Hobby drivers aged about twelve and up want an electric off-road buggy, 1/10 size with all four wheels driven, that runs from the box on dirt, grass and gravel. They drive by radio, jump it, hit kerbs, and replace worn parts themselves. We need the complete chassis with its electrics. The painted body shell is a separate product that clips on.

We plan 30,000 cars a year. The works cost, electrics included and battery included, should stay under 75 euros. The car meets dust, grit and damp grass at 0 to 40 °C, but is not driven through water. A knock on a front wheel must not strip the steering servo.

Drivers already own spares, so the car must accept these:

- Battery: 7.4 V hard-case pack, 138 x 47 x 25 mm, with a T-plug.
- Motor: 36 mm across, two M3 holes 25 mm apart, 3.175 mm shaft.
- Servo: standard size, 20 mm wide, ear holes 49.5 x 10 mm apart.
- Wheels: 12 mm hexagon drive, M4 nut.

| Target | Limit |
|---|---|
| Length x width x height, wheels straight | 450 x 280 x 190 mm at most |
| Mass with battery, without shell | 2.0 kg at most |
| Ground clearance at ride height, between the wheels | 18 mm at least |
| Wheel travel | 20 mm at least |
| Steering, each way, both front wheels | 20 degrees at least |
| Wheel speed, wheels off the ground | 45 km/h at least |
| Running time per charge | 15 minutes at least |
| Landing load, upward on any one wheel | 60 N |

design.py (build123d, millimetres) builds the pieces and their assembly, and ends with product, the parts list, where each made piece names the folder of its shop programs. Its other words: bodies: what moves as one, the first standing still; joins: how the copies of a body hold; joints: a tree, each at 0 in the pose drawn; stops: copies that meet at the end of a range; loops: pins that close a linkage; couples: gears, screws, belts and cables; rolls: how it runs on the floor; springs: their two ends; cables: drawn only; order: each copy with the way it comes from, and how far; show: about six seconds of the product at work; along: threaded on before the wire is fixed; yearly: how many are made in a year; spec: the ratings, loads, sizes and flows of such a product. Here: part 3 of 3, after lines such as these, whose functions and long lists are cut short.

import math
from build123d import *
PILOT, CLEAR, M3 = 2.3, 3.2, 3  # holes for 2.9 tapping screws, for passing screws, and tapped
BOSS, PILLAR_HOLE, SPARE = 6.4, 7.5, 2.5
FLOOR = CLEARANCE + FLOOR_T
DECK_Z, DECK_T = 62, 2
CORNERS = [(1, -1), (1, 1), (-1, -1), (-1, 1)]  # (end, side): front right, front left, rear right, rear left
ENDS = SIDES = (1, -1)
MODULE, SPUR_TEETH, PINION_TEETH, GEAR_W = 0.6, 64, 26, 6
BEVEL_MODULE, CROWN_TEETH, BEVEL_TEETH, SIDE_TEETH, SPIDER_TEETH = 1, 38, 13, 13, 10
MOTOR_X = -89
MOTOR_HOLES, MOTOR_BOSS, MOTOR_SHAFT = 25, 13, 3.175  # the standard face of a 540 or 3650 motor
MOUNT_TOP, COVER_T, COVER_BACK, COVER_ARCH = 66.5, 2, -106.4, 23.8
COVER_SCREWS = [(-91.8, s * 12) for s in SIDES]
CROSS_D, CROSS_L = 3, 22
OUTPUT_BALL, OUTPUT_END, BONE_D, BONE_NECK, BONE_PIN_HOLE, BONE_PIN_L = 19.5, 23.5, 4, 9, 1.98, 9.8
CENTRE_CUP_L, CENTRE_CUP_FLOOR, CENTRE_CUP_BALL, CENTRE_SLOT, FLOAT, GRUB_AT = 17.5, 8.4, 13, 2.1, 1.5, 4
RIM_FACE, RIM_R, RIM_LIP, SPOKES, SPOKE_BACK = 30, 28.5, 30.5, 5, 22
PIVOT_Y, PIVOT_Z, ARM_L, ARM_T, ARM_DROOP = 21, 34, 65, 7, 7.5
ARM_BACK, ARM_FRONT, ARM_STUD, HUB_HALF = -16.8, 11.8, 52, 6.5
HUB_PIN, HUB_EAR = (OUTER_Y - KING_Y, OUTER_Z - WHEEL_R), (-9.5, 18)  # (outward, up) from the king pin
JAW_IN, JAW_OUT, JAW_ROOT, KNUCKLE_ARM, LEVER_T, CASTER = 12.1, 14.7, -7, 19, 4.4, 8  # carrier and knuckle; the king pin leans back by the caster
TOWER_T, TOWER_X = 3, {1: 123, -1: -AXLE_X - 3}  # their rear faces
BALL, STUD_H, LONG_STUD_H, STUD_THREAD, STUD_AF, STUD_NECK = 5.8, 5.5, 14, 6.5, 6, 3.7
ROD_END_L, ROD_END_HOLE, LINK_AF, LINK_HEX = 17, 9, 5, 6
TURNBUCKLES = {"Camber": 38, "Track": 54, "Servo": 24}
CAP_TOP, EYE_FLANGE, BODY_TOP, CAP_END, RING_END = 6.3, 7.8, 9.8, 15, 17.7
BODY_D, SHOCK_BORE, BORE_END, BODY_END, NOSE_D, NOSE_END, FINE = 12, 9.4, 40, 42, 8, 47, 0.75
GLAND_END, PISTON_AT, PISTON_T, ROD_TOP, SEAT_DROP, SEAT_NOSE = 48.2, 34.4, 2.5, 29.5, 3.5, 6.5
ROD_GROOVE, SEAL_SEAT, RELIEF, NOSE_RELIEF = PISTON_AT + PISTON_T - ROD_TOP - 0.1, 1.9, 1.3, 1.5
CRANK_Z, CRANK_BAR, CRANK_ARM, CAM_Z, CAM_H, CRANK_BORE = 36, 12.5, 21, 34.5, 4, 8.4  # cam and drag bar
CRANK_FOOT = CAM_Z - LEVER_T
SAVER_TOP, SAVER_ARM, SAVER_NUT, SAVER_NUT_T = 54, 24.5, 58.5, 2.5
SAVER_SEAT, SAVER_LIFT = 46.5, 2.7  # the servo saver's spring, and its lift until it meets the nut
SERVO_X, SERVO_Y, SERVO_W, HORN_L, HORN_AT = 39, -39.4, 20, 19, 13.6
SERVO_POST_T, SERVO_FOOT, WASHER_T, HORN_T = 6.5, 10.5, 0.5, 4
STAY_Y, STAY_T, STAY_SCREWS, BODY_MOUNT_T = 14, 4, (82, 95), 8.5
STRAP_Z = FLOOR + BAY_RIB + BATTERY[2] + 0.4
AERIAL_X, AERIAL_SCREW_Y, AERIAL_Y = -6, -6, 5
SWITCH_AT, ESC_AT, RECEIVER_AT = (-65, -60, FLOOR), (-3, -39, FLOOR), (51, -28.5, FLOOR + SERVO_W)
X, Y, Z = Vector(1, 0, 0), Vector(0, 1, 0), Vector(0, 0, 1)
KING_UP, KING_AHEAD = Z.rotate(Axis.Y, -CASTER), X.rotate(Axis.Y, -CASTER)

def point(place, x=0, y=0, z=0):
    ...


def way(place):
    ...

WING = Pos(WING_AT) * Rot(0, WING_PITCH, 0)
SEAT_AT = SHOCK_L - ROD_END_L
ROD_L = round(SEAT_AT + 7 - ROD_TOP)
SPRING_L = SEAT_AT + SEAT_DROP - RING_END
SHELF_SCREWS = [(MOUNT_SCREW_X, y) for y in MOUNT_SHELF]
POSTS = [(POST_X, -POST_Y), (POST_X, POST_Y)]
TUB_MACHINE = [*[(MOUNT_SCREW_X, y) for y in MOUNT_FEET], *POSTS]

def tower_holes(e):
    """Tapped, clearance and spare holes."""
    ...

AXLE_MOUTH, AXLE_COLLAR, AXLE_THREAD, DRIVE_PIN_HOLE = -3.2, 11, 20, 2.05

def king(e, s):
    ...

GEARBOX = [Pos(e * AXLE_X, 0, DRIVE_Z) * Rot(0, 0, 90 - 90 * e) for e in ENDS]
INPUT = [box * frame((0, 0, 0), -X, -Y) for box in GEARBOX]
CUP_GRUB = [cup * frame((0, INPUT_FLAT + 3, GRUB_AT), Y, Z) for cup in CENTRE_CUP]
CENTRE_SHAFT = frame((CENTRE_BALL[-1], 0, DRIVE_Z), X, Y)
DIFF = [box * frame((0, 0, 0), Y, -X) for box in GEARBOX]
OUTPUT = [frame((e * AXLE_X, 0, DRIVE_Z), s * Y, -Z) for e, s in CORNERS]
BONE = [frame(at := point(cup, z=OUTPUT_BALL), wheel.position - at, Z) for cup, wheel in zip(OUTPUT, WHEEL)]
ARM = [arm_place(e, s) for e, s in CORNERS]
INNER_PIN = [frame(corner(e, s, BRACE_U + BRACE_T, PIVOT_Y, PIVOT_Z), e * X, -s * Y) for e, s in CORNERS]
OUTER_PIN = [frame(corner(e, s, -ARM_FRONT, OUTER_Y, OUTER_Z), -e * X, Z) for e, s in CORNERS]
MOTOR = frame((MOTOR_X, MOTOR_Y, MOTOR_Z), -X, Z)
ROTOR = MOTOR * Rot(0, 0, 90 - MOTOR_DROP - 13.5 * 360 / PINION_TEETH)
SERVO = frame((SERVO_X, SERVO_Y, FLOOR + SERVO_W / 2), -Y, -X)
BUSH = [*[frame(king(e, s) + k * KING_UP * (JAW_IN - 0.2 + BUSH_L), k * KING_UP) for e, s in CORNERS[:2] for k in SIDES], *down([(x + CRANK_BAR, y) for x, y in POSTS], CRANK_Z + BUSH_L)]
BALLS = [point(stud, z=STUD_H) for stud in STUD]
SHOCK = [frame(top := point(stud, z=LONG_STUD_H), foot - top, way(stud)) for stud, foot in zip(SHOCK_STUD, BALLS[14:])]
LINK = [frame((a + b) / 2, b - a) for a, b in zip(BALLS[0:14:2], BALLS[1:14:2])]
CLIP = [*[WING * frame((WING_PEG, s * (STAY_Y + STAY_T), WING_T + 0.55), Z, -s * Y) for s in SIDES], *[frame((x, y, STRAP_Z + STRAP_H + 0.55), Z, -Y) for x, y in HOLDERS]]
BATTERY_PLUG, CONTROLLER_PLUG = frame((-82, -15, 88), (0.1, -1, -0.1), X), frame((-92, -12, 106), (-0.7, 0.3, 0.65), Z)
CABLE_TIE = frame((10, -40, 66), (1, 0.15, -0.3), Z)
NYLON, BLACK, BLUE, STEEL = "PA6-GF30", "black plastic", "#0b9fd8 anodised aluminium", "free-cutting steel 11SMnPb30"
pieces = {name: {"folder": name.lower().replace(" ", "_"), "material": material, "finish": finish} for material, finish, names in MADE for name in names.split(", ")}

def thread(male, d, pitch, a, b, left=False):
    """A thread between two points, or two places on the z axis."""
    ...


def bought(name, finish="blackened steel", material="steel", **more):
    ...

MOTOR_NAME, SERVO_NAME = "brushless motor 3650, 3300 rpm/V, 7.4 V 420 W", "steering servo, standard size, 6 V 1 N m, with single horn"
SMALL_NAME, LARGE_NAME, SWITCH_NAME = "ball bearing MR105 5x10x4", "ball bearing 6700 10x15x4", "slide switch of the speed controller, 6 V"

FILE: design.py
pieces |= {
    "Motor": bought(MOTOR_NAME, BLUE, "aluminium", grams=160, threads=[thread(False, M3, 0.5, (s * MOTOR_HOLES / 2, 0, 0), (s * MOTOR_HOLES / 2, 0, -6)) for s in SIDES]),
    "Motor end bell": bought(MOTOR_NAME, BLACK, "aluminium", grams=15),
    "Motor shaft": bought(MOTOR_NAME, "steel"),
    "Servo": bought(SERVO_NAME, BLACK, "PA6", grams=54),
    "Servo horn": bought(SERVO_NAME, BLACK, "PA6", grams=3, threads=[thread(False, M3, 0.5, (0, -HORN_L, HORN_AT), (0, -HORN_L, HORN_AT + HORN_T))]),
    "Speed controller": bought("brushless speed controller 60 A, 7.4 to 11.1 V, with fan, 6 V output, and cut-offs for low voltage, heat and stall", BLACK, "ABS", grams=70),
    "Receiver": bought("radio receiver 2.4 GHz, 3 channels, 6 V", BLACK, "ABS", grams=8),
    "Switch": bought(SWITCH_NAME, "light grey plastic", "ABS", grams=3),
    "Switch slider": bought(SWITCH_NAME, "light grey plastic", "ABS", grams=0.3),
    "Battery": bought("lithium polymer pack 7.4 V 3500 mAh 30 C, hard case", "#ee6420 plastic", "ABS", grams=230),
    "Battery plug": bought("T-plug, female, 60 A", "#a82a3c plastic", "PA6", grams=3),
    "Controller plug": bought("T-plug, male, 60 A", "#a82a3c plastic", "PA6", grams=2),
    "Cable tie": bought("cable tie 2.5 mm", "white plastic", "PA6", flexible=True),
    "Body clip": bought("R-clip 1 mm for 4.5 mm body posts", "zinc steel", "spring steel", flexible=True),
    **{f"{size} bearing {part}": bought(name, "steel") for size, name in (("Small", SMALL_NAME), ("Large", LARGE_NAME)) for part in ("inner", "outer")},
    **{name: bought(f"hardened dowel pin {d} m6 x {length}, steel, ISO 8734", "ground steel", "hardened steel, 60 HRC")
       for name, d, length in (("Drive pin", 2, 10), ("Cross pin", CROSS_D, CROSS_L))},
    "Shaft pin": bought(f"hardened and ground needle roller 2 x {BONE_PIN_L}, steel, DIN 5402", "ground steel", "hardened steel, 60 HRC"),
    "Diff shim": bought("shim ring 5 x 10 x 0.2, steel, DIN 988", "steel"),
    **{name: {"bought": size} for name, size in (
        ("Small E-clip", "DIN6799 2.3"), ("Large E-clip", "DIN6799 3.2"), ("Washer", "ISO7089 M3"), ("Diff seal", "ORING 5x1.5"), ("Rod seal", "ORING 3x1.5"))},
    **{name: {"bought": size, "finish": "blackened steel"} for name, size in (
        ("Wheel nut", "ISO10511 M4"), ("Lock nut", "ISO10511 M3"), ("Nut", "ISO4032 M3"), ("Cup grub screw", "ISO4026 M3x3"), ("Pinion grub screw", "ISO4026 M3x4"),
        ("Short screw", "TAPPING 2.9x9.5"), ("Gearbox screw", "TAPPING 2.9x13"), ("Stay screw", "TAPPING 2.9x19"), ("Floor screw", "ISO10642 M3x8"),
        ("Deck screw", "ISO7380 M3x6"), ("Post screw", "ISO4762 M3x6"), ("Button screw", "ISO7380 M3x8"), ("Aerial screw", "ISO7380 M3x10"), ("Wing screw", "ISO7380 M3x14"))},
    **{name: bought(f"countersunk tapping screw ISO 7050 ST{d} x {length}", threads=[thread(True, d, -pitch, -d / 2, -length)])
       for name, d, pitch, length in (("Tub screw", 2.9, 1.1, 9.5), ("Bumper screw", 2.9, 1.1, 13), ("Diff screw", 2.2, 0.8, 8))}}

# The threads that the shop cuts. Screws and studs that end in metal without a lock nut go in with thread locker, which no join names
HALF_LINK = {name: length / 2 for name, length in TURNBUCKLES.items()}
for name, threads in {
    "Front tower": [thread(False, M3, 0.5, (y, z, 0), (y, z, TOWER_T)) for y, z in tower_holes(1)[0]],
    "Rear tower": [thread(False, M3, 0.5, (y, z, 0), (y, z, TOWER_T)) for y, z in tower_holes(-1)[0]],
    "Arm": [thread(False, M3, 0.5, (ARM_STUD, ARM_FRONT, 0), (ARM_STUD, 3, 0))],
    **{name: [thread(False, M3, 0.5, (*HUB_EAR, -HUB_HALF), (*HUB_EAR, HUB_HALF))] for name in ("Hub carrier", "Left hub carrier", "Rear upright")},
    "Knuckle": [thread(False, M3, 0.5, (0, -STUD_THREAD / 2, KNUCKLE_ARM), (0, STUD_THREAD / 2, KNUCKLE_ARM))],
    "Bellcrank": [thread(False, M3, 0.5, (CRANK_ARM, 0, CRANK_Z), (CRANK_ARM, 0, CRANK_FOOT))],
    "Saver arm": [thread(False, M3, 0.5, (0, -SAVER_ARM, SAVER_TOP), (0, -SAVER_ARM, SAVER_TOP - STUD_THREAD))],
    "Saver tube": [thread(True, NOSE_D, FINE, DECK_Z, SAVER_NUT - 4)],
    "Saver nut": [thread(False, NOSE_D, FINE, 0, SAVER_NUT_T)],
    **{name: [thread(False, M3, 0.5, ROD_END_L, ROD_END_L - ROD_END_HOLE, left)] for name, left in (("Rod end", False), ("Left rod end", True))},
    "Ball stud": [thread(True, M3, 0.5, 0, -STUD_THREAD)],
    "Shock stud": [thread(False, M3, 0.5, 0, PILLAR_HOLE)],
    **{f"{name} turnbuckle": [thread(True, M3, 0.5, s * half, s * 4, left=s > 0) for s in SIDES] for name, half in HALF_LINK.items()},
    "Shock rod": [thread(True, M3, 0.5, 0, 5.5), thread(True, M3, 0.5, ROD_L, ROD_L - 7.5)],
    "Shock body": [thread(True, BODY_D, FINE, BODY_TOP, 24), thread(True, NOSE_D, FINE, NOSE_END, BODY_END + NOSE_RELIEF)],
    "Shock cap": [thread(False, BODY_D, FINE, CAP_END, BODY_TOP)],
    "Preload ring": [thread(False, BODY_D, FINE, 0, 2.5)],
    "Shock gland": [thread(False, NOSE_D, FINE, BODY_END + 1, NOSE_END)],
    "Motor mount": [thread(False, M3, 0.5, (y, a, x - MOTOR_X), (y, b, x - MOTOR_X)) for spots, a, b in (
        (TUB_MACHINE[:2], FLOOR, FLOOR + 6), (SHELF_SCREWS, DECK_Z, DECK_Z - 5), (COVER_SCREWS, MOUNT_TOP, MOUNT_TOP - 8.5)) for x, y in spots],
    **{name: [thread(False, M3, 0.5, 0, PILLAR_HOLE), thread(False, M3, 0.5, length, length - PILLAR_HOLE)]
       for name, length in (("Wing post", 2 * STAY_Y - STAY_T), ("Steering post", DECK_Z - FLOOR))},
    "Stub axle": [thread(True, 4, 0.7, RIM_FACE, AXLE_THREAD + 1.5)]}.items():
    pieces[name]["threads"] = threads


def n(piece, *numbers):
    return [f"{piece}-{k}" for k in numbers]


def each(k, names):
    return [f"{name}-{k}" for name in names.split(", ")]


def joint(name, kind, on, at, axis, **more):
    return {"name": name, "type": kind, "on": on, "moves": name, "at": list(at), "axis": list(axis), **more}


def pivot(a, b, at, axis, half):
    """A pin that bears at both its ends."""
    return [{"between": [a, b], "at": list(at + axis * s * half), "axis": list(axis)} for s in SIDES]


def put(copies, coming=None, travel=40):
    return {"put": copies, **({"from": list(coming), "travel": travel} if coming is not None else {})}


def group(name, *steps):
    return {"group": name, "steps": list(steps)}


def link_body(j):
    """The rod ends and turnbuckle of link j."""
    return [*each(j, "Rod end, Left rod end"), [*n("Camber turnbuckle", 1, 2, 3, 4), *n("Track turnbuckle", 1, 2), "Servo turnbuckle-1"][j - 1]]


LOCK = [-26, 27]  # the servo's throw for a left and a right bend, as set on the transmitter: 20 to 25 degrees at the wheels, just short of the knuckles' stops
RATIO = SPUR_TEETH / PINION_TEETH * CROWN_TEETH / BEVEL_TEETH  # from motor to wheels
NAMES = ["front right", "front left", "rear right", "rear left"]
RODS = [f"{name} rod" for name in NAMES]
HUBS = ["Hub carrier-1", "Left hub carrier-1", *n("Rear upright", 1, 2)]
SPRINGS = [*n("Front shock spring", 1, 2), *n("Shock spring", 1, 2)]
EYES = [*[copy for j in range(1, 8) for copy in link_body(j)[:2]], *n("Rod end", 8, 9, 10, 11)]  # in the order of their ball studs
BUMP, DROOP = GLAND_END + SEAT_NOSE - SEAT_AT, BORE_END - PISTON_AT - PISTON_T - 0.6  # the shock rod's travel
bodies = {"frame": ["Tub-1"], "motor": each(1, "Motor shaft, Motor pinion, Pinion grub screw"), "switch": ["Switch slider-1"],
          "inputs": ["Spur gear-1"], "centre shaft": ["Centre shaft-1", *n("Shaft pin", 9, 10)],
          "servo": ["Servo horn-1", "Ball stud-13", "Nut-5"], "servo link": link_body(7), "drag bar": ["Drag bar-1"]}
joints = [joint("motor", "hinge", "frame", MOTOR.position, X), joint("inputs", "hinge", "frame", CENTRE_SHAFT.position, X),
          joint("centre shaft", "slide", "inputs", CENTRE_SHAFT.position, X, range=[-FLOAT, FLOAT]),
          joint("switch", "slide", "frame", SWITCH_AT, X, range=[0, 5]),
          joint("servo", "hinge", "frame", SERVO.position, Y, range=LOCK, after=dict.fromkeys(RODS[:2], 0), holds_by=["Servo horn-1", "Servo-1"]),
          joint("servo link", "ball", "servo", BALLS[12], way(LINK[6])), joint("front right crank", "ball", "servo link", BALLS[13], Z),
          joint("drag bar", "hinge", "front right crank", BUSH[4].position, Z), joint("front left crank", "hinge", "frame", (*POSTS[1], CRANK_Z), Z)]
couples = [{"follows": "inputs", "drive": "motor", "ratio": -PINION_TEETH / SPUR_TEETH, "between": ["Spur gear-1", "Motor pinion-1"]}]
loops = [*pivot("frame", "front right crank", Vector(*POSTS[0], SAVER_SEAT), Z, 12), {"between": ["drag bar", "front left crank"], "at": list(BUSH[5].position), "axis": list(Z)}]
joins = [*[[copy, "Tub-1", "glue"] for copy in ("Speed controller-1", "Switch-1")], ["Receiver-1", "Servo-1", "glue"],  # foam tape
         *[[pin, "Centre shaft-1", "press"] for pin in n("Shaft pin", 9, 10)],
         *[[*each(k, "Bellcrank, Saver tube"), "press"] for k in (1, 2)],
         *[[eye, f"Ball stud-{k}", "snap"] for k, eye in enumerate(EYES, 1)]]  # they swivel on their balls
springs = []
stops = []

for g, end in ((1, "front"), (2, "rear")):
    diff, centre = f"{end} diff", GEARBOX[g - 1].position
    bodies[diff] = [*each(g, "Crown gear, Diff case, Cross pin"), *n("Diff screw", *range(4 * g - 3, 4 * g + 1)), *n("Large bearing inner", 2 * g - 1, 2 * g), *each(2 * g - 1, "Diff seal, Diff shim"), *each(2 * g, "Diff seal, Diff shim")]
    bodies["inputs"] += [f"{end.title()} input shaft-1", *each(g, "Centre cup, Cup grub screw, Bevel pinion, Large E-clip"), *n("Small bearing inner", 3 + 2 * g, 4 + 2 * g)]
    joints.append(joint(diff, "hinge", "frame", centre, Y))
    couples.append({"follows": diff, "drive": "inputs", "ratio": BEVEL_TEETH / CROWN_TEETH, "between": each(g, "Crown gear, Bevel pinion")})
    for s, k in zip(SIDES, (2 * g - 1, 2 * g)):
        spider = f"{end} spider {k}"
        bodies[spider] = n("Spider gear", k)
        joints.append(joint(spider, "hinge", diff, centre, Z))
        couples.append({"follows": spider, "drive": f"{end} right output", "ratio": s * SIDE_TEETH / SPIDER_TEETH, "between": [f"Spider gear-{k}", f"Side gear-{2 * g - 1}"]})
    couples.append({"follows": f"{end} left output", "drive": f"{end} spider {2 * g - 1}", "ratio": -SPIDER_TEETH / SIDE_TEETH, "between": [f"Side gear-{2 * g}", f"Spider gear-{2 * g - 1}"]})

for i, ((e, s), name) in enumerate(zip(CORNERS, NAMES)):
    k, diff = i + 1, name.split()[0] + " diff"
    arm, hub, knuckle, wheel, output, bone, camber, shock, rod, crank, track = [f"{name} {part}" for part in "arm hub knuckle wheel output bone camber shock rod crank track".split()]
    front, size, pair, j = e > 0, "Front" if e > 0 else "Rear", (2 * k - 1, 2 * k), 1 + i % 2
    inner_rings, outer_rings = ([f"Large bearing {part}-{4 + k}", f"Small bearing {part}-{k}"] for part in ("inner", "outer"))
    bodies |= {arm: [f"Arm-{k}", f"Ball stud-{14 + k}"],
               hub: [HUBS[i], f"Outer pin-{k}", f"Small E-clip-{4 + k}", f"Ball stud-{2 * k}", *outer_rings * (not front)],
               wheel: [*each(k, "Stub axle, Drive pin, Wheel hex, Wheel nut"), *each(j, f"{size} rim, {size} tyre, {size} foam"), *inner_rings],
               output: [*each(k, "Output cup, Side gear"), f"Large E-clip-{2 + k}"], bone: [f"Dogbone-{k}", *n("Shaft pin", *pair)], camber: link_body(k),
               shock: each(k, "Shock eye, Shock cap, Preload ring, Shock body, Shock gland, Rod seal, Shock diaphragm"),
               rod: [*each(k, "Shock rod, Piston, Lock nut, Spring seat"), f"Small E-clip-{8 + k}", f"Rod end-{7 + k}", SPRINGS[i]]}
    joints += [joint(camber, "ball", "frame", BALLS[2 * i], way(LINK[i])), joint(hub, "ball", camber, BALLS[2 * i + 1], way(LINK[i])),
               joint(shock, "ball", "frame", SHOCK[i].position, way(SHOCK[i])), joint(rod, "slide", shock, SHOCK[i].position, way(SHOCK[i]), range=[BUMP, DROOP],
                     lifted=True, after={"servo": 0, RODS[1 - i]: 0} if front else {}),  # in use the ground moves the wheel
               joint(arm, "ball", rod, BALLS[14 + i], way(SHOCK[i])),
               joint(output, "hinge", diff, OUTPUT[i].position, Y), joint(bone, "ball", output, BONE[i].position, way(BONE[i]))]  # it also floats 2 mm between its cups
    loops += [*pivot("frame", arm, ARM[i].position, X, 10), *pivot(arm, hub, point(ARM[i], ARM_L), X, 9),
              {"between": [wheel, bone], "type": "slot", "at": list(king(e, s)), "axis": list(X), "along": list(Y)}]
    if front:
        bodies |= {knuckle: [f"Knuckle-{k}", f"Ball stud-{8 + 2 * k}", *outer_rings, *n("Bush", *pair), *n("Short screw", *pair)], track: link_body(4 + k),
                   crank: [*each(k, "Bellcrank, Saver tube"), f"Ball stud-{7 + 2 * k}", *each(4 + k, "Bush, Short screw"), *[*each(1, "Saver arm, Saver spring, Saver nut"), "Ball stud-14"] * (s < 0)]}
        joints += [joint(track, "ball", crank, BALLS[8 + 2 * i], way(LINK[4 + i])), joint(knuckle, "ball", track, BALLS[9 + 2 * i], KING_UP)]
        loops += pivot(hub, knuckle, king(e, s), KING_UP, JAW_IN + 1)
    joints.append(joint(wheel, "hinge", knuckle if front else hub, king(e, s), Y))
    # A wheel turns with its own output cup, through the dogbone's pins; it follows the case as on a straight run
    couples.append({"follows": wheel, "drive": diff, "ratio": 1, "between": [f"Stub axle-{k}", f"Shaft pin-{2 * k}"]})
    stops += [{"joint": rod, "at": BUMP, "between": each(k, "Spring seat, Shock gland")}, {"joint": rod, "at": DROOP, "between": [f"Small E-clip-{8 + k}", f"Shock body-{k}"]}]
    springs.append({"copy": SPRINGS[i], "from": [shock, list(point(SHOCK[i], z=RING_END))], "to": [rod, list(point(SHOCK[i], z=RING_END + SPRING_L))]})
    # The bearing is pressed on the ground crown; on the nylon case it is a push fit between two shoulders
    joins += [[f"Large bearing inner-{k}", f"{'Crown gear' if e * s > 0 else 'Diff case'}-{1 if front else 2}", "press"], [*each(k, "Shock eye, Shock stud"), "snap"], [*each(k, "Shock eye, Shock cap"), "press"],
              [*each(j, f"{size} tyre, {size} rim"), "glue"], [f"Outer pin-{k}", HUBS[i], "press"], *[[pin, f"Dogbone-{k}", "press"] for pin in n("Shaft pin", *pair)]]


def side(place):
    """The way from which a clip is pushed on."""
    return -place.x_axis.direction


def bearing(size, k):
    return each(k, f"{size} bearing inner, {size} bearing outer")


def link_group(j):
    a, b, middle = link_body(j)
    return group(f"link {j}", put([middle]), put([a], -way(LINK[j - 1])), put([b], way(LINK[j - 1])))


def shock_group(k):
    d = way(SHOCK[k - 1])
    return group(f"shock {k}", put([f"Shock body-{k}"]),
                 group(f"piston {k}", put([f"Shock rod-{k}"]), put([f"Small E-clip-{8 + k}"], side(SHOCK[k - 1])), *[put([copy], -d) for copy in each(k, "Piston, Lock nut")]),
                 put([f"@piston {k}"], -d, 80), *[put([copy], d, 80) for copy in each(k, "Rod seal, Shock gland")],
                 # Here the body is filled with 1.5 ml of 32.5 weight silicone oil and stroked free of air; the oil is no piece
                 *[put([copy], -d, 80) for copy in each(k, "Preload ring, Shock diaphragm")],
                 group(f"cap {k}", put([f"Shock cap-{k}"]), put([f"Shock eye-{k}"], d)), put([f"@cap {k}"], -d, 80),
                 *[put([copy], d, 80) for copy in (SPRINGS[k - 1], f"Spring seat-{k}", f"Rod end-{7 + k}")])


def output_steps(k):
    out = way(OUTPUT[k - 1])
    return [put(bearing("Large", k), out), *[put([copy], out) for copy in each(k, "Diff seal, Output cup")], *[put([copy], -out) for copy in each(k, "Diff shim, Side gear")],
            {"put": [f"Large E-clip-{2 + k}"], "path": [list(side(OUTPUT[k - 1]) * 3.9), list(-out * 30)]}]


def gearbox_steps(g):  # differential and crown are packed with grease before each is closed; the grease is no piece
    (case, crown), across, along = ((1, 2), (4, 3))[g - 1], way(DIFF[g - 1]), way(INPUT[g - 1])
    return [put([f"Gearbox base-{g}"]),
            group(f"gears {g}", put([f"Diff case-{g}"]), *output_steps(case),
                  group(f"spiders {g}", put([f"Cross pin-{g}"]), put([f"Spider gear-{2 * g - 1}"], Z), put([f"Spider gear-{2 * g}"], -Z)), put([f"@spiders {g}"], across),
                  group(f"crown {g}", put([f"Crown gear-{g}"]), *output_steps(crown)), put([f"@crown {g}"], across), put(n("Diff screw", *range(4 * g - 3, 4 * g + 1)), across),
                  group(f"input {g}", put([("Front input shaft-1", "Rear input shaft-1")[g - 1]]), put([f"Bevel pinion-{g}"], -along), put([f"Large E-clip-{g}"], side(INPUT[g - 1])),
                        *[put(bearing("Small", 2 + 2 * g + k), along) for k in (1, 2)], *[put(["Spur gear-1"], along)] * (g - 1), put([f"Centre cup-{g}"], along),
                        put([f"Cup grub screw-{g}"], way(CUP_GRUB[g - 1]))), put([f"@input {g}"], along)),
            put([f"@gears {g}"], Z, 60), put([f"Gearbox top-{g}"], Z), put(n("Gearbox screw", 2 * g - 1, 2 * g, 2 * g + 3, 2 * g + 4), Z)]


def corner_steps(k):
    e, s = CORNERS[k - 1]
    axle = [put(bearing("Large", 4 + k), -s * Y), put(bearing("Small", k), s * Y), put([f"Stub axle-{k}"], -s * Y, 50), put([f"Drive pin-{k}"], X), put([f"Wheel hex-{k}"], s * Y)]
    if e > 0:
        hub = [put([HUBS[k - 1]]), group(f"knuckle {k}", put([f"Knuckle-{k}"]), put([f"Ball stud-{8 + 2 * k}"], -KING_UP), *axle), put([f"@knuckle {k}"], s * Y),
               *[put([copy], way(BUSH[b - 1])) for b in (2 * k - 1, 2 * k) for copy in each(b, "Bush, Short screw")]]
    else:
        hub = [put([HUBS[k - 1]]), *axle]
    return [group(f"arm {k}", put([f"Arm-{k}"]), put([f"Ball stud-{14 + k}"], e * X)), put([f"@arm {k}"], s * Y, 60),
            put([f"Inner pin-{k}"], e * X, 60), put([f"Small E-clip-{k}"], side(INNER_PIN[k - 1])),
            group(f"bone {k}", put([f"Dogbone-{k}"]), put(n("Shaft pin", 2 * k - 1, 2 * k), -side(BONE[k - 1]))), put([f"@bone {k}"], way(BONE[k - 1]), 80),
            group(f"hub {k}", *hub, put([f"Ball stud-{2 * k}"], -e * X)), put([f"@hub {k}"], s * Y), put([f"Outer pin-{k}"], -e * X), put([f"Small E-clip-{4 + k}"], side(OUTER_PIN[k - 1])),
            put([f"Ball stud-{2 * k - 1}"], -e * X), put([f"Nut-{k}"], e * X), put([f"Shock stud-{k}"], e * X), put([f"Button screw-{4 + k}"], -e * X),
            link_group(k), put([f"@link {k}"], -e * X, 60), shock_group(k), put([f"@shock {k}"], e * X)]


def wheel_steps(k):
    (e, s), size = CORNERS[k - 1], ("Front", "Rear")[k > 2]
    rim_copy, tyre_copy, foam_copy = each(2 - k % 2, f"{size} rim, {size} tyre, {size} foam")
    return [group(f"wheel {k}", put([rim_copy]), group(f"tyre {k}", put([tyre_copy]), put([foam_copy], Y, 50)), put([f"@tyre {k}"], s * Y, 50)),
            put([f"@wheel {k}"], s * Y, 50), put([f"Wheel nut-{k}"], s * Y)]

order = [
    put(["Tub-1"]),
    group("motor unit", put(["Motor mount-1"]), put(each(1, "Motor, Motor end bell, Motor shaft"), X), put(n("Button screw", 1, 2), -X), put(["Motor pinion-1"], -X), put(["Pinion grub screw-1"], -side(ROTOR))),
    put(["@motor unit"], Z), put(n("Floor screw", 1, 2), -Z),
    group("rear end", *gearbox_steps(2), put(["Rear tower-1"], -X), put(n("Button screw", 3, 4), X), put(["Brace-2"], -X), *corner_steps(3), *corner_steps(4),
          group("wing frame", put(["Wing post-1"]), *[put([copy], s * Y) for k, s in zip((1, 2), SIDES) for copy in (*each(k, "Wing stay, Wing mount, Wing screw"), f"Wing screw-{2 + k}")],
                *[put([f"Lock nut-{5 + k}"], -s * Y, 8) for k, s in zip((1, 2), SIDES)]),
          put(["@wing frame"], -X), put(["Body mount-1"], X, 60), put(n("Stay screw", 1, 2, 3, 4), X)),
    put(["@rear end"], -X, 90), put(n("Tub screw", 3, 4), -Z), put(["Gear cover-1"], Z, 80), put(n("Tub screw", 5, 6), -Z),
    put([*n("Short screw", 13, 14), *n("Button screw", 9, 10)], Z),
    put(n("Steering post", 1, 2), Z), put(n("Floor screw", 3, 4), -Z),
    group("right crank", put(["Saver tube-1"]), *[put([copy], Z) for copy in each(1, "Bellcrank, Saver arm, Saver spring, Saver nut")], put(n("Ball stud", 9, 14), Z)),
    group("left crank", put(["Saver tube-2"]), put(["Bellcrank-2"], Z), put(["Ball stud-11"], Z)),
    put(["@right crank", "@left crank"], Z), put(["Drag bar-1"], Z), put(n("Bush", 5, 6), Z), put(n("Short screw", 5, 6), Z),
    group("centre shaft", put(["Centre shaft-1"]), put(n("Shaft pin", 9, 10), Y)), {"put": ["@centre shaft"], "path": [[10, 0, 0], [0, 0, 60]]},

    group("front end", *gearbox_steps(1), put(["Front tower-1"], Z, 60), put(["Front body mount-1"], Z), put(n("Gearbox screw", 9, 10), X), put(["Brace-1"], X), *corner_steps(1), *corner_steps(2)),
    put(["@front end"], X, 80), put(n("Tub screw", 1, 2), -Z),
    *[step for j, s in ((5, -1), (6, 1)) for step in (link_group(j), {"put": [f"@link {j}"], "turn": {"at": list(BALLS[2 * j - 1]), "axis": list(X), "angle": -10 * s},
                                                                    "path": [[0, 0, -6], [-10, 5 * s, 0], [0, 0, 70]]})],
    group("servo unit", put(each(1, "Servo, Servo horn")), put(n("Servo post", 1, 2), Y), put(n("Washer", 1, 2, 3, 4), -Y), put(n("Short screw", 7, 8, 9, 10), -Y),
          put(["Ball stud-13"], Y), put(["Nut-5"], -Y), link_group(7), put(["@link 7"], Y)),
    put(["@servo unit"], Z), put(n("Tub screw", 7, 8), -Z), put(each(1, "Receiver, Speed controller"), Z, 60), put(each(1, "Switch, Switch slider"), Z),
    put(n("Battery holder", 1, 2), Z, 60), put(n("Tub screw", 9, 10, 11, 12), -Z),
    group("deck", put(["Deck-1"]), put(["Aerial mount-1"], Z), put(["Aerial screw-1"], Z), put(["Lock nut-5"], -Z)),
    {"put": ["@deck"], "path": [[0, 0, 10], [-2, 0, 0], [0, 0, 50]]}, put([*n("Deck screw", 1, 2, 3), "Post screw-1", *n("Short screw", 11, 12)], Z),
    put(["Bumper-1"], X), put(["Bumper-2"], -X), put(n("Bumper screw", 1, 2, 3, 4), -Z), put(["Wing-1"], way(WING)),
    *[step for k in (1, 2, 3, 4) for step in wheel_steps(k)],
    put(["Battery-1"], Z, 60), put(["Battery strap-1"], Z), *[put([f"Body clip-{k + 1}"], side(place), 16) for k, place in enumerate(CLIP)],
    put(each(1, "Battery plug, Controller plug"), Z), {"put": ["Cable tie-1"], "in_place": "tied"}]


def leads(d, colours, *points):
    """Cores that run side by side through the points."""
    p = [Vector(q) for q in points]
    ways = [(p[min(k + 1, len(p) - 1)] - p[max(k - 1, 0)]).normalized() for k in range(len(p))]
    cores = colours.split(", ")
    return [{"d": d, "finish": f"{colour} plastic", "through": [["frame", list(q + Vector(0, 0.6, 0.8) * d * (k - (len(cores) - 1) / 2)), list(w)] for q, w in zip(p, ways)]}
            for k, colour in enumerate(cores)]


ESC, TIE, RIBBON = Pos(ESC_AT), CABLE_TIE.position, "black, red, white"
PHASE = [point(MOTOR, 12, y, -54) for y in (-5, 0, 5)]
OUTLET = [point(ESC, -16.5, y, 21) for y in (3, 8, 13)]  # where the motor leads rise from the controller
cables = [  # the thick leads are 14 AWG in silicone; 420 W is the motor's rating for a minute, and a run averages 11 A
    *leads(3.6, "red", point(ESC, 13, -14.5, 11), (8, -55, 50), (-16, -47, 72), (-35, -34, 90), (-61, -22, 102), point(CONTROLLER_PLUG, 3, 0, -10), point(CONTROLLER_PLUG, 3, 0, -4)),
    *leads(3.6, "black", point(ESC, -16, -14.5, 11), (-20, -54, 52), (-21, -44, 70), (-30, -30, 85), (-60, -17, 97), point(CONTROLLER_PLUG, -3, 0, -10), point(CONTROLLER_PLUG, -3, 0, -4)),
    *[lead for x, colour in ((3, "red"), (-3, "black")) for lead in
      leads(3.6, colour, point(BATTERY_PLUG, x, 0, -7), point(BATTERY_PLUG, x, 0, -14), (x - 82, 18, 100), (x - 79, 38, 104), (x - 72, 53, 86), (x - 66, 55, 68), (x - 66, 55, STRAP_Z))],
    *leads(3.4, "red", PHASE[0], (-26, -34, 57), OUTLET[0]),  # the motor leads bend on three diameters or more
    *leads(3.4, "blue", PHASE[1], (-19.5, -20.5, 64), (-16.5, -7.5, 67.5), (-26.5, 2, 68.5), (-43, -0.5, 67), (-52, -13, 71),
           (-49, -25, 73.5), (-36, -32, 74), (-28.5, -33.5, 71.5), (-23.5, -33, 65.5), OUTLET[1]),
    *leads(3.4, "yellow", PHASE[2], (-22.5, -18, 65.5), (-17, -19, 75), (-19, -24, 85), (-32, -36, 98), (-45.5, -32, 104),
           (-51.5, -18.5, 99.5), (-45.5, -12, 87), (-32, -19.5, 77.5), (-26, -24.5, 72.5), (-23, -26.5, 66.5), OUTLET[2]),
    *leads(1.3, "black, red", Vector(SWITCH_AT) + (8, 0, 4), (-42, -60, 35), (-28, -53, 46), (-22, -47, 60), (-7, -41, 69), TIE, (19, -38, 57), point(ESC, 19, 4, 17)),
    *leads(1.3, RIBBON, point(ESC, -3, -14.5, 14), (-13, -57, 46), (-16, -51, 61), (-1, -43, 70), TIE - Y, (22, -38, 64), (38, -33, 69), (55, -34, 75), Vector(RECEIVER_AT) + (10, -6, 21)),
    *leads(1.3, RIBBON, point(SERVO, 10.1, 0, -22), (21, -22, 48), (12, -30, 66), (2, -39, 68), TIE + Y, (22, -35, 64), (38, -29, 70), (54, -29, 76), Vector(RECEIVER_AT) + (10, -2, 21)),
    *leads(1.1, "grey", Vector(RECEIVER_AT) + (-15, 8, 6), (20, -12, 58), (AERIAL_X + 3, AERIAL_Y - 2, 57), (AERIAL_X, AERIAL_Y, DECK_Z), (AERIAL_X, AERIAL_Y, 72), (6, 3, 90), (28, 0, 119))]  # the aerial


def pose(seconds, servo=0, rod=0, motor=0):
    inner = {RODS[servo < 0]: -1} if servo else {}  # the caster presses the inner wheel of a bend down, and its spring gives
    return {"move": {"switch": 5, "servo": servo, "motor": motor, **dict.fromkeys(RODS, rod), **inner}, "seconds": seconds}


product = {
    "name": "1/10 electric 4WD buggy", "yearly": 30000, "pieces": pieces, "bodies": bodies, "joins": joins, "joints": joints, "stops": stops, "loops": loops,
    "couples": couples, "springs": springs, "cables": cables, "order": order,
    "rolls": {"along": list(X), "driven_by": "rear right wheel", "wheels": [[f"{name} wheel", f"{name.split()[0].title()} tyre-{1 + i % 2}"] for i, name in enumerate(NAMES)]},
    "show": [pose(0.4), pose(0.6, servo=LOCK[1]), pose(0.9, servo=LOCK[0]), pose(0.5), pose(0.6, rod=-12), pose(0.6), {**pose(2.4, motor=-360 * RATIO), "steady": True}],
    "spec": {"size": [400, 250, 165], "grams": 1800, "volts": 7.4, "watts": 420,
             "loads": [{"joint": "motor", "newton_metres": 0.17}, *[{"on": f"{end} rim-1", "newtons": 60, "way": list(Z)} for end in ("Front", "Rear")]],  # 58 A, and a landing
             "work": [{"drive": "servo", "by": "motor", "out": "front left crank", "travel": 40, "newtons": 400, "rated": 1000}]}}
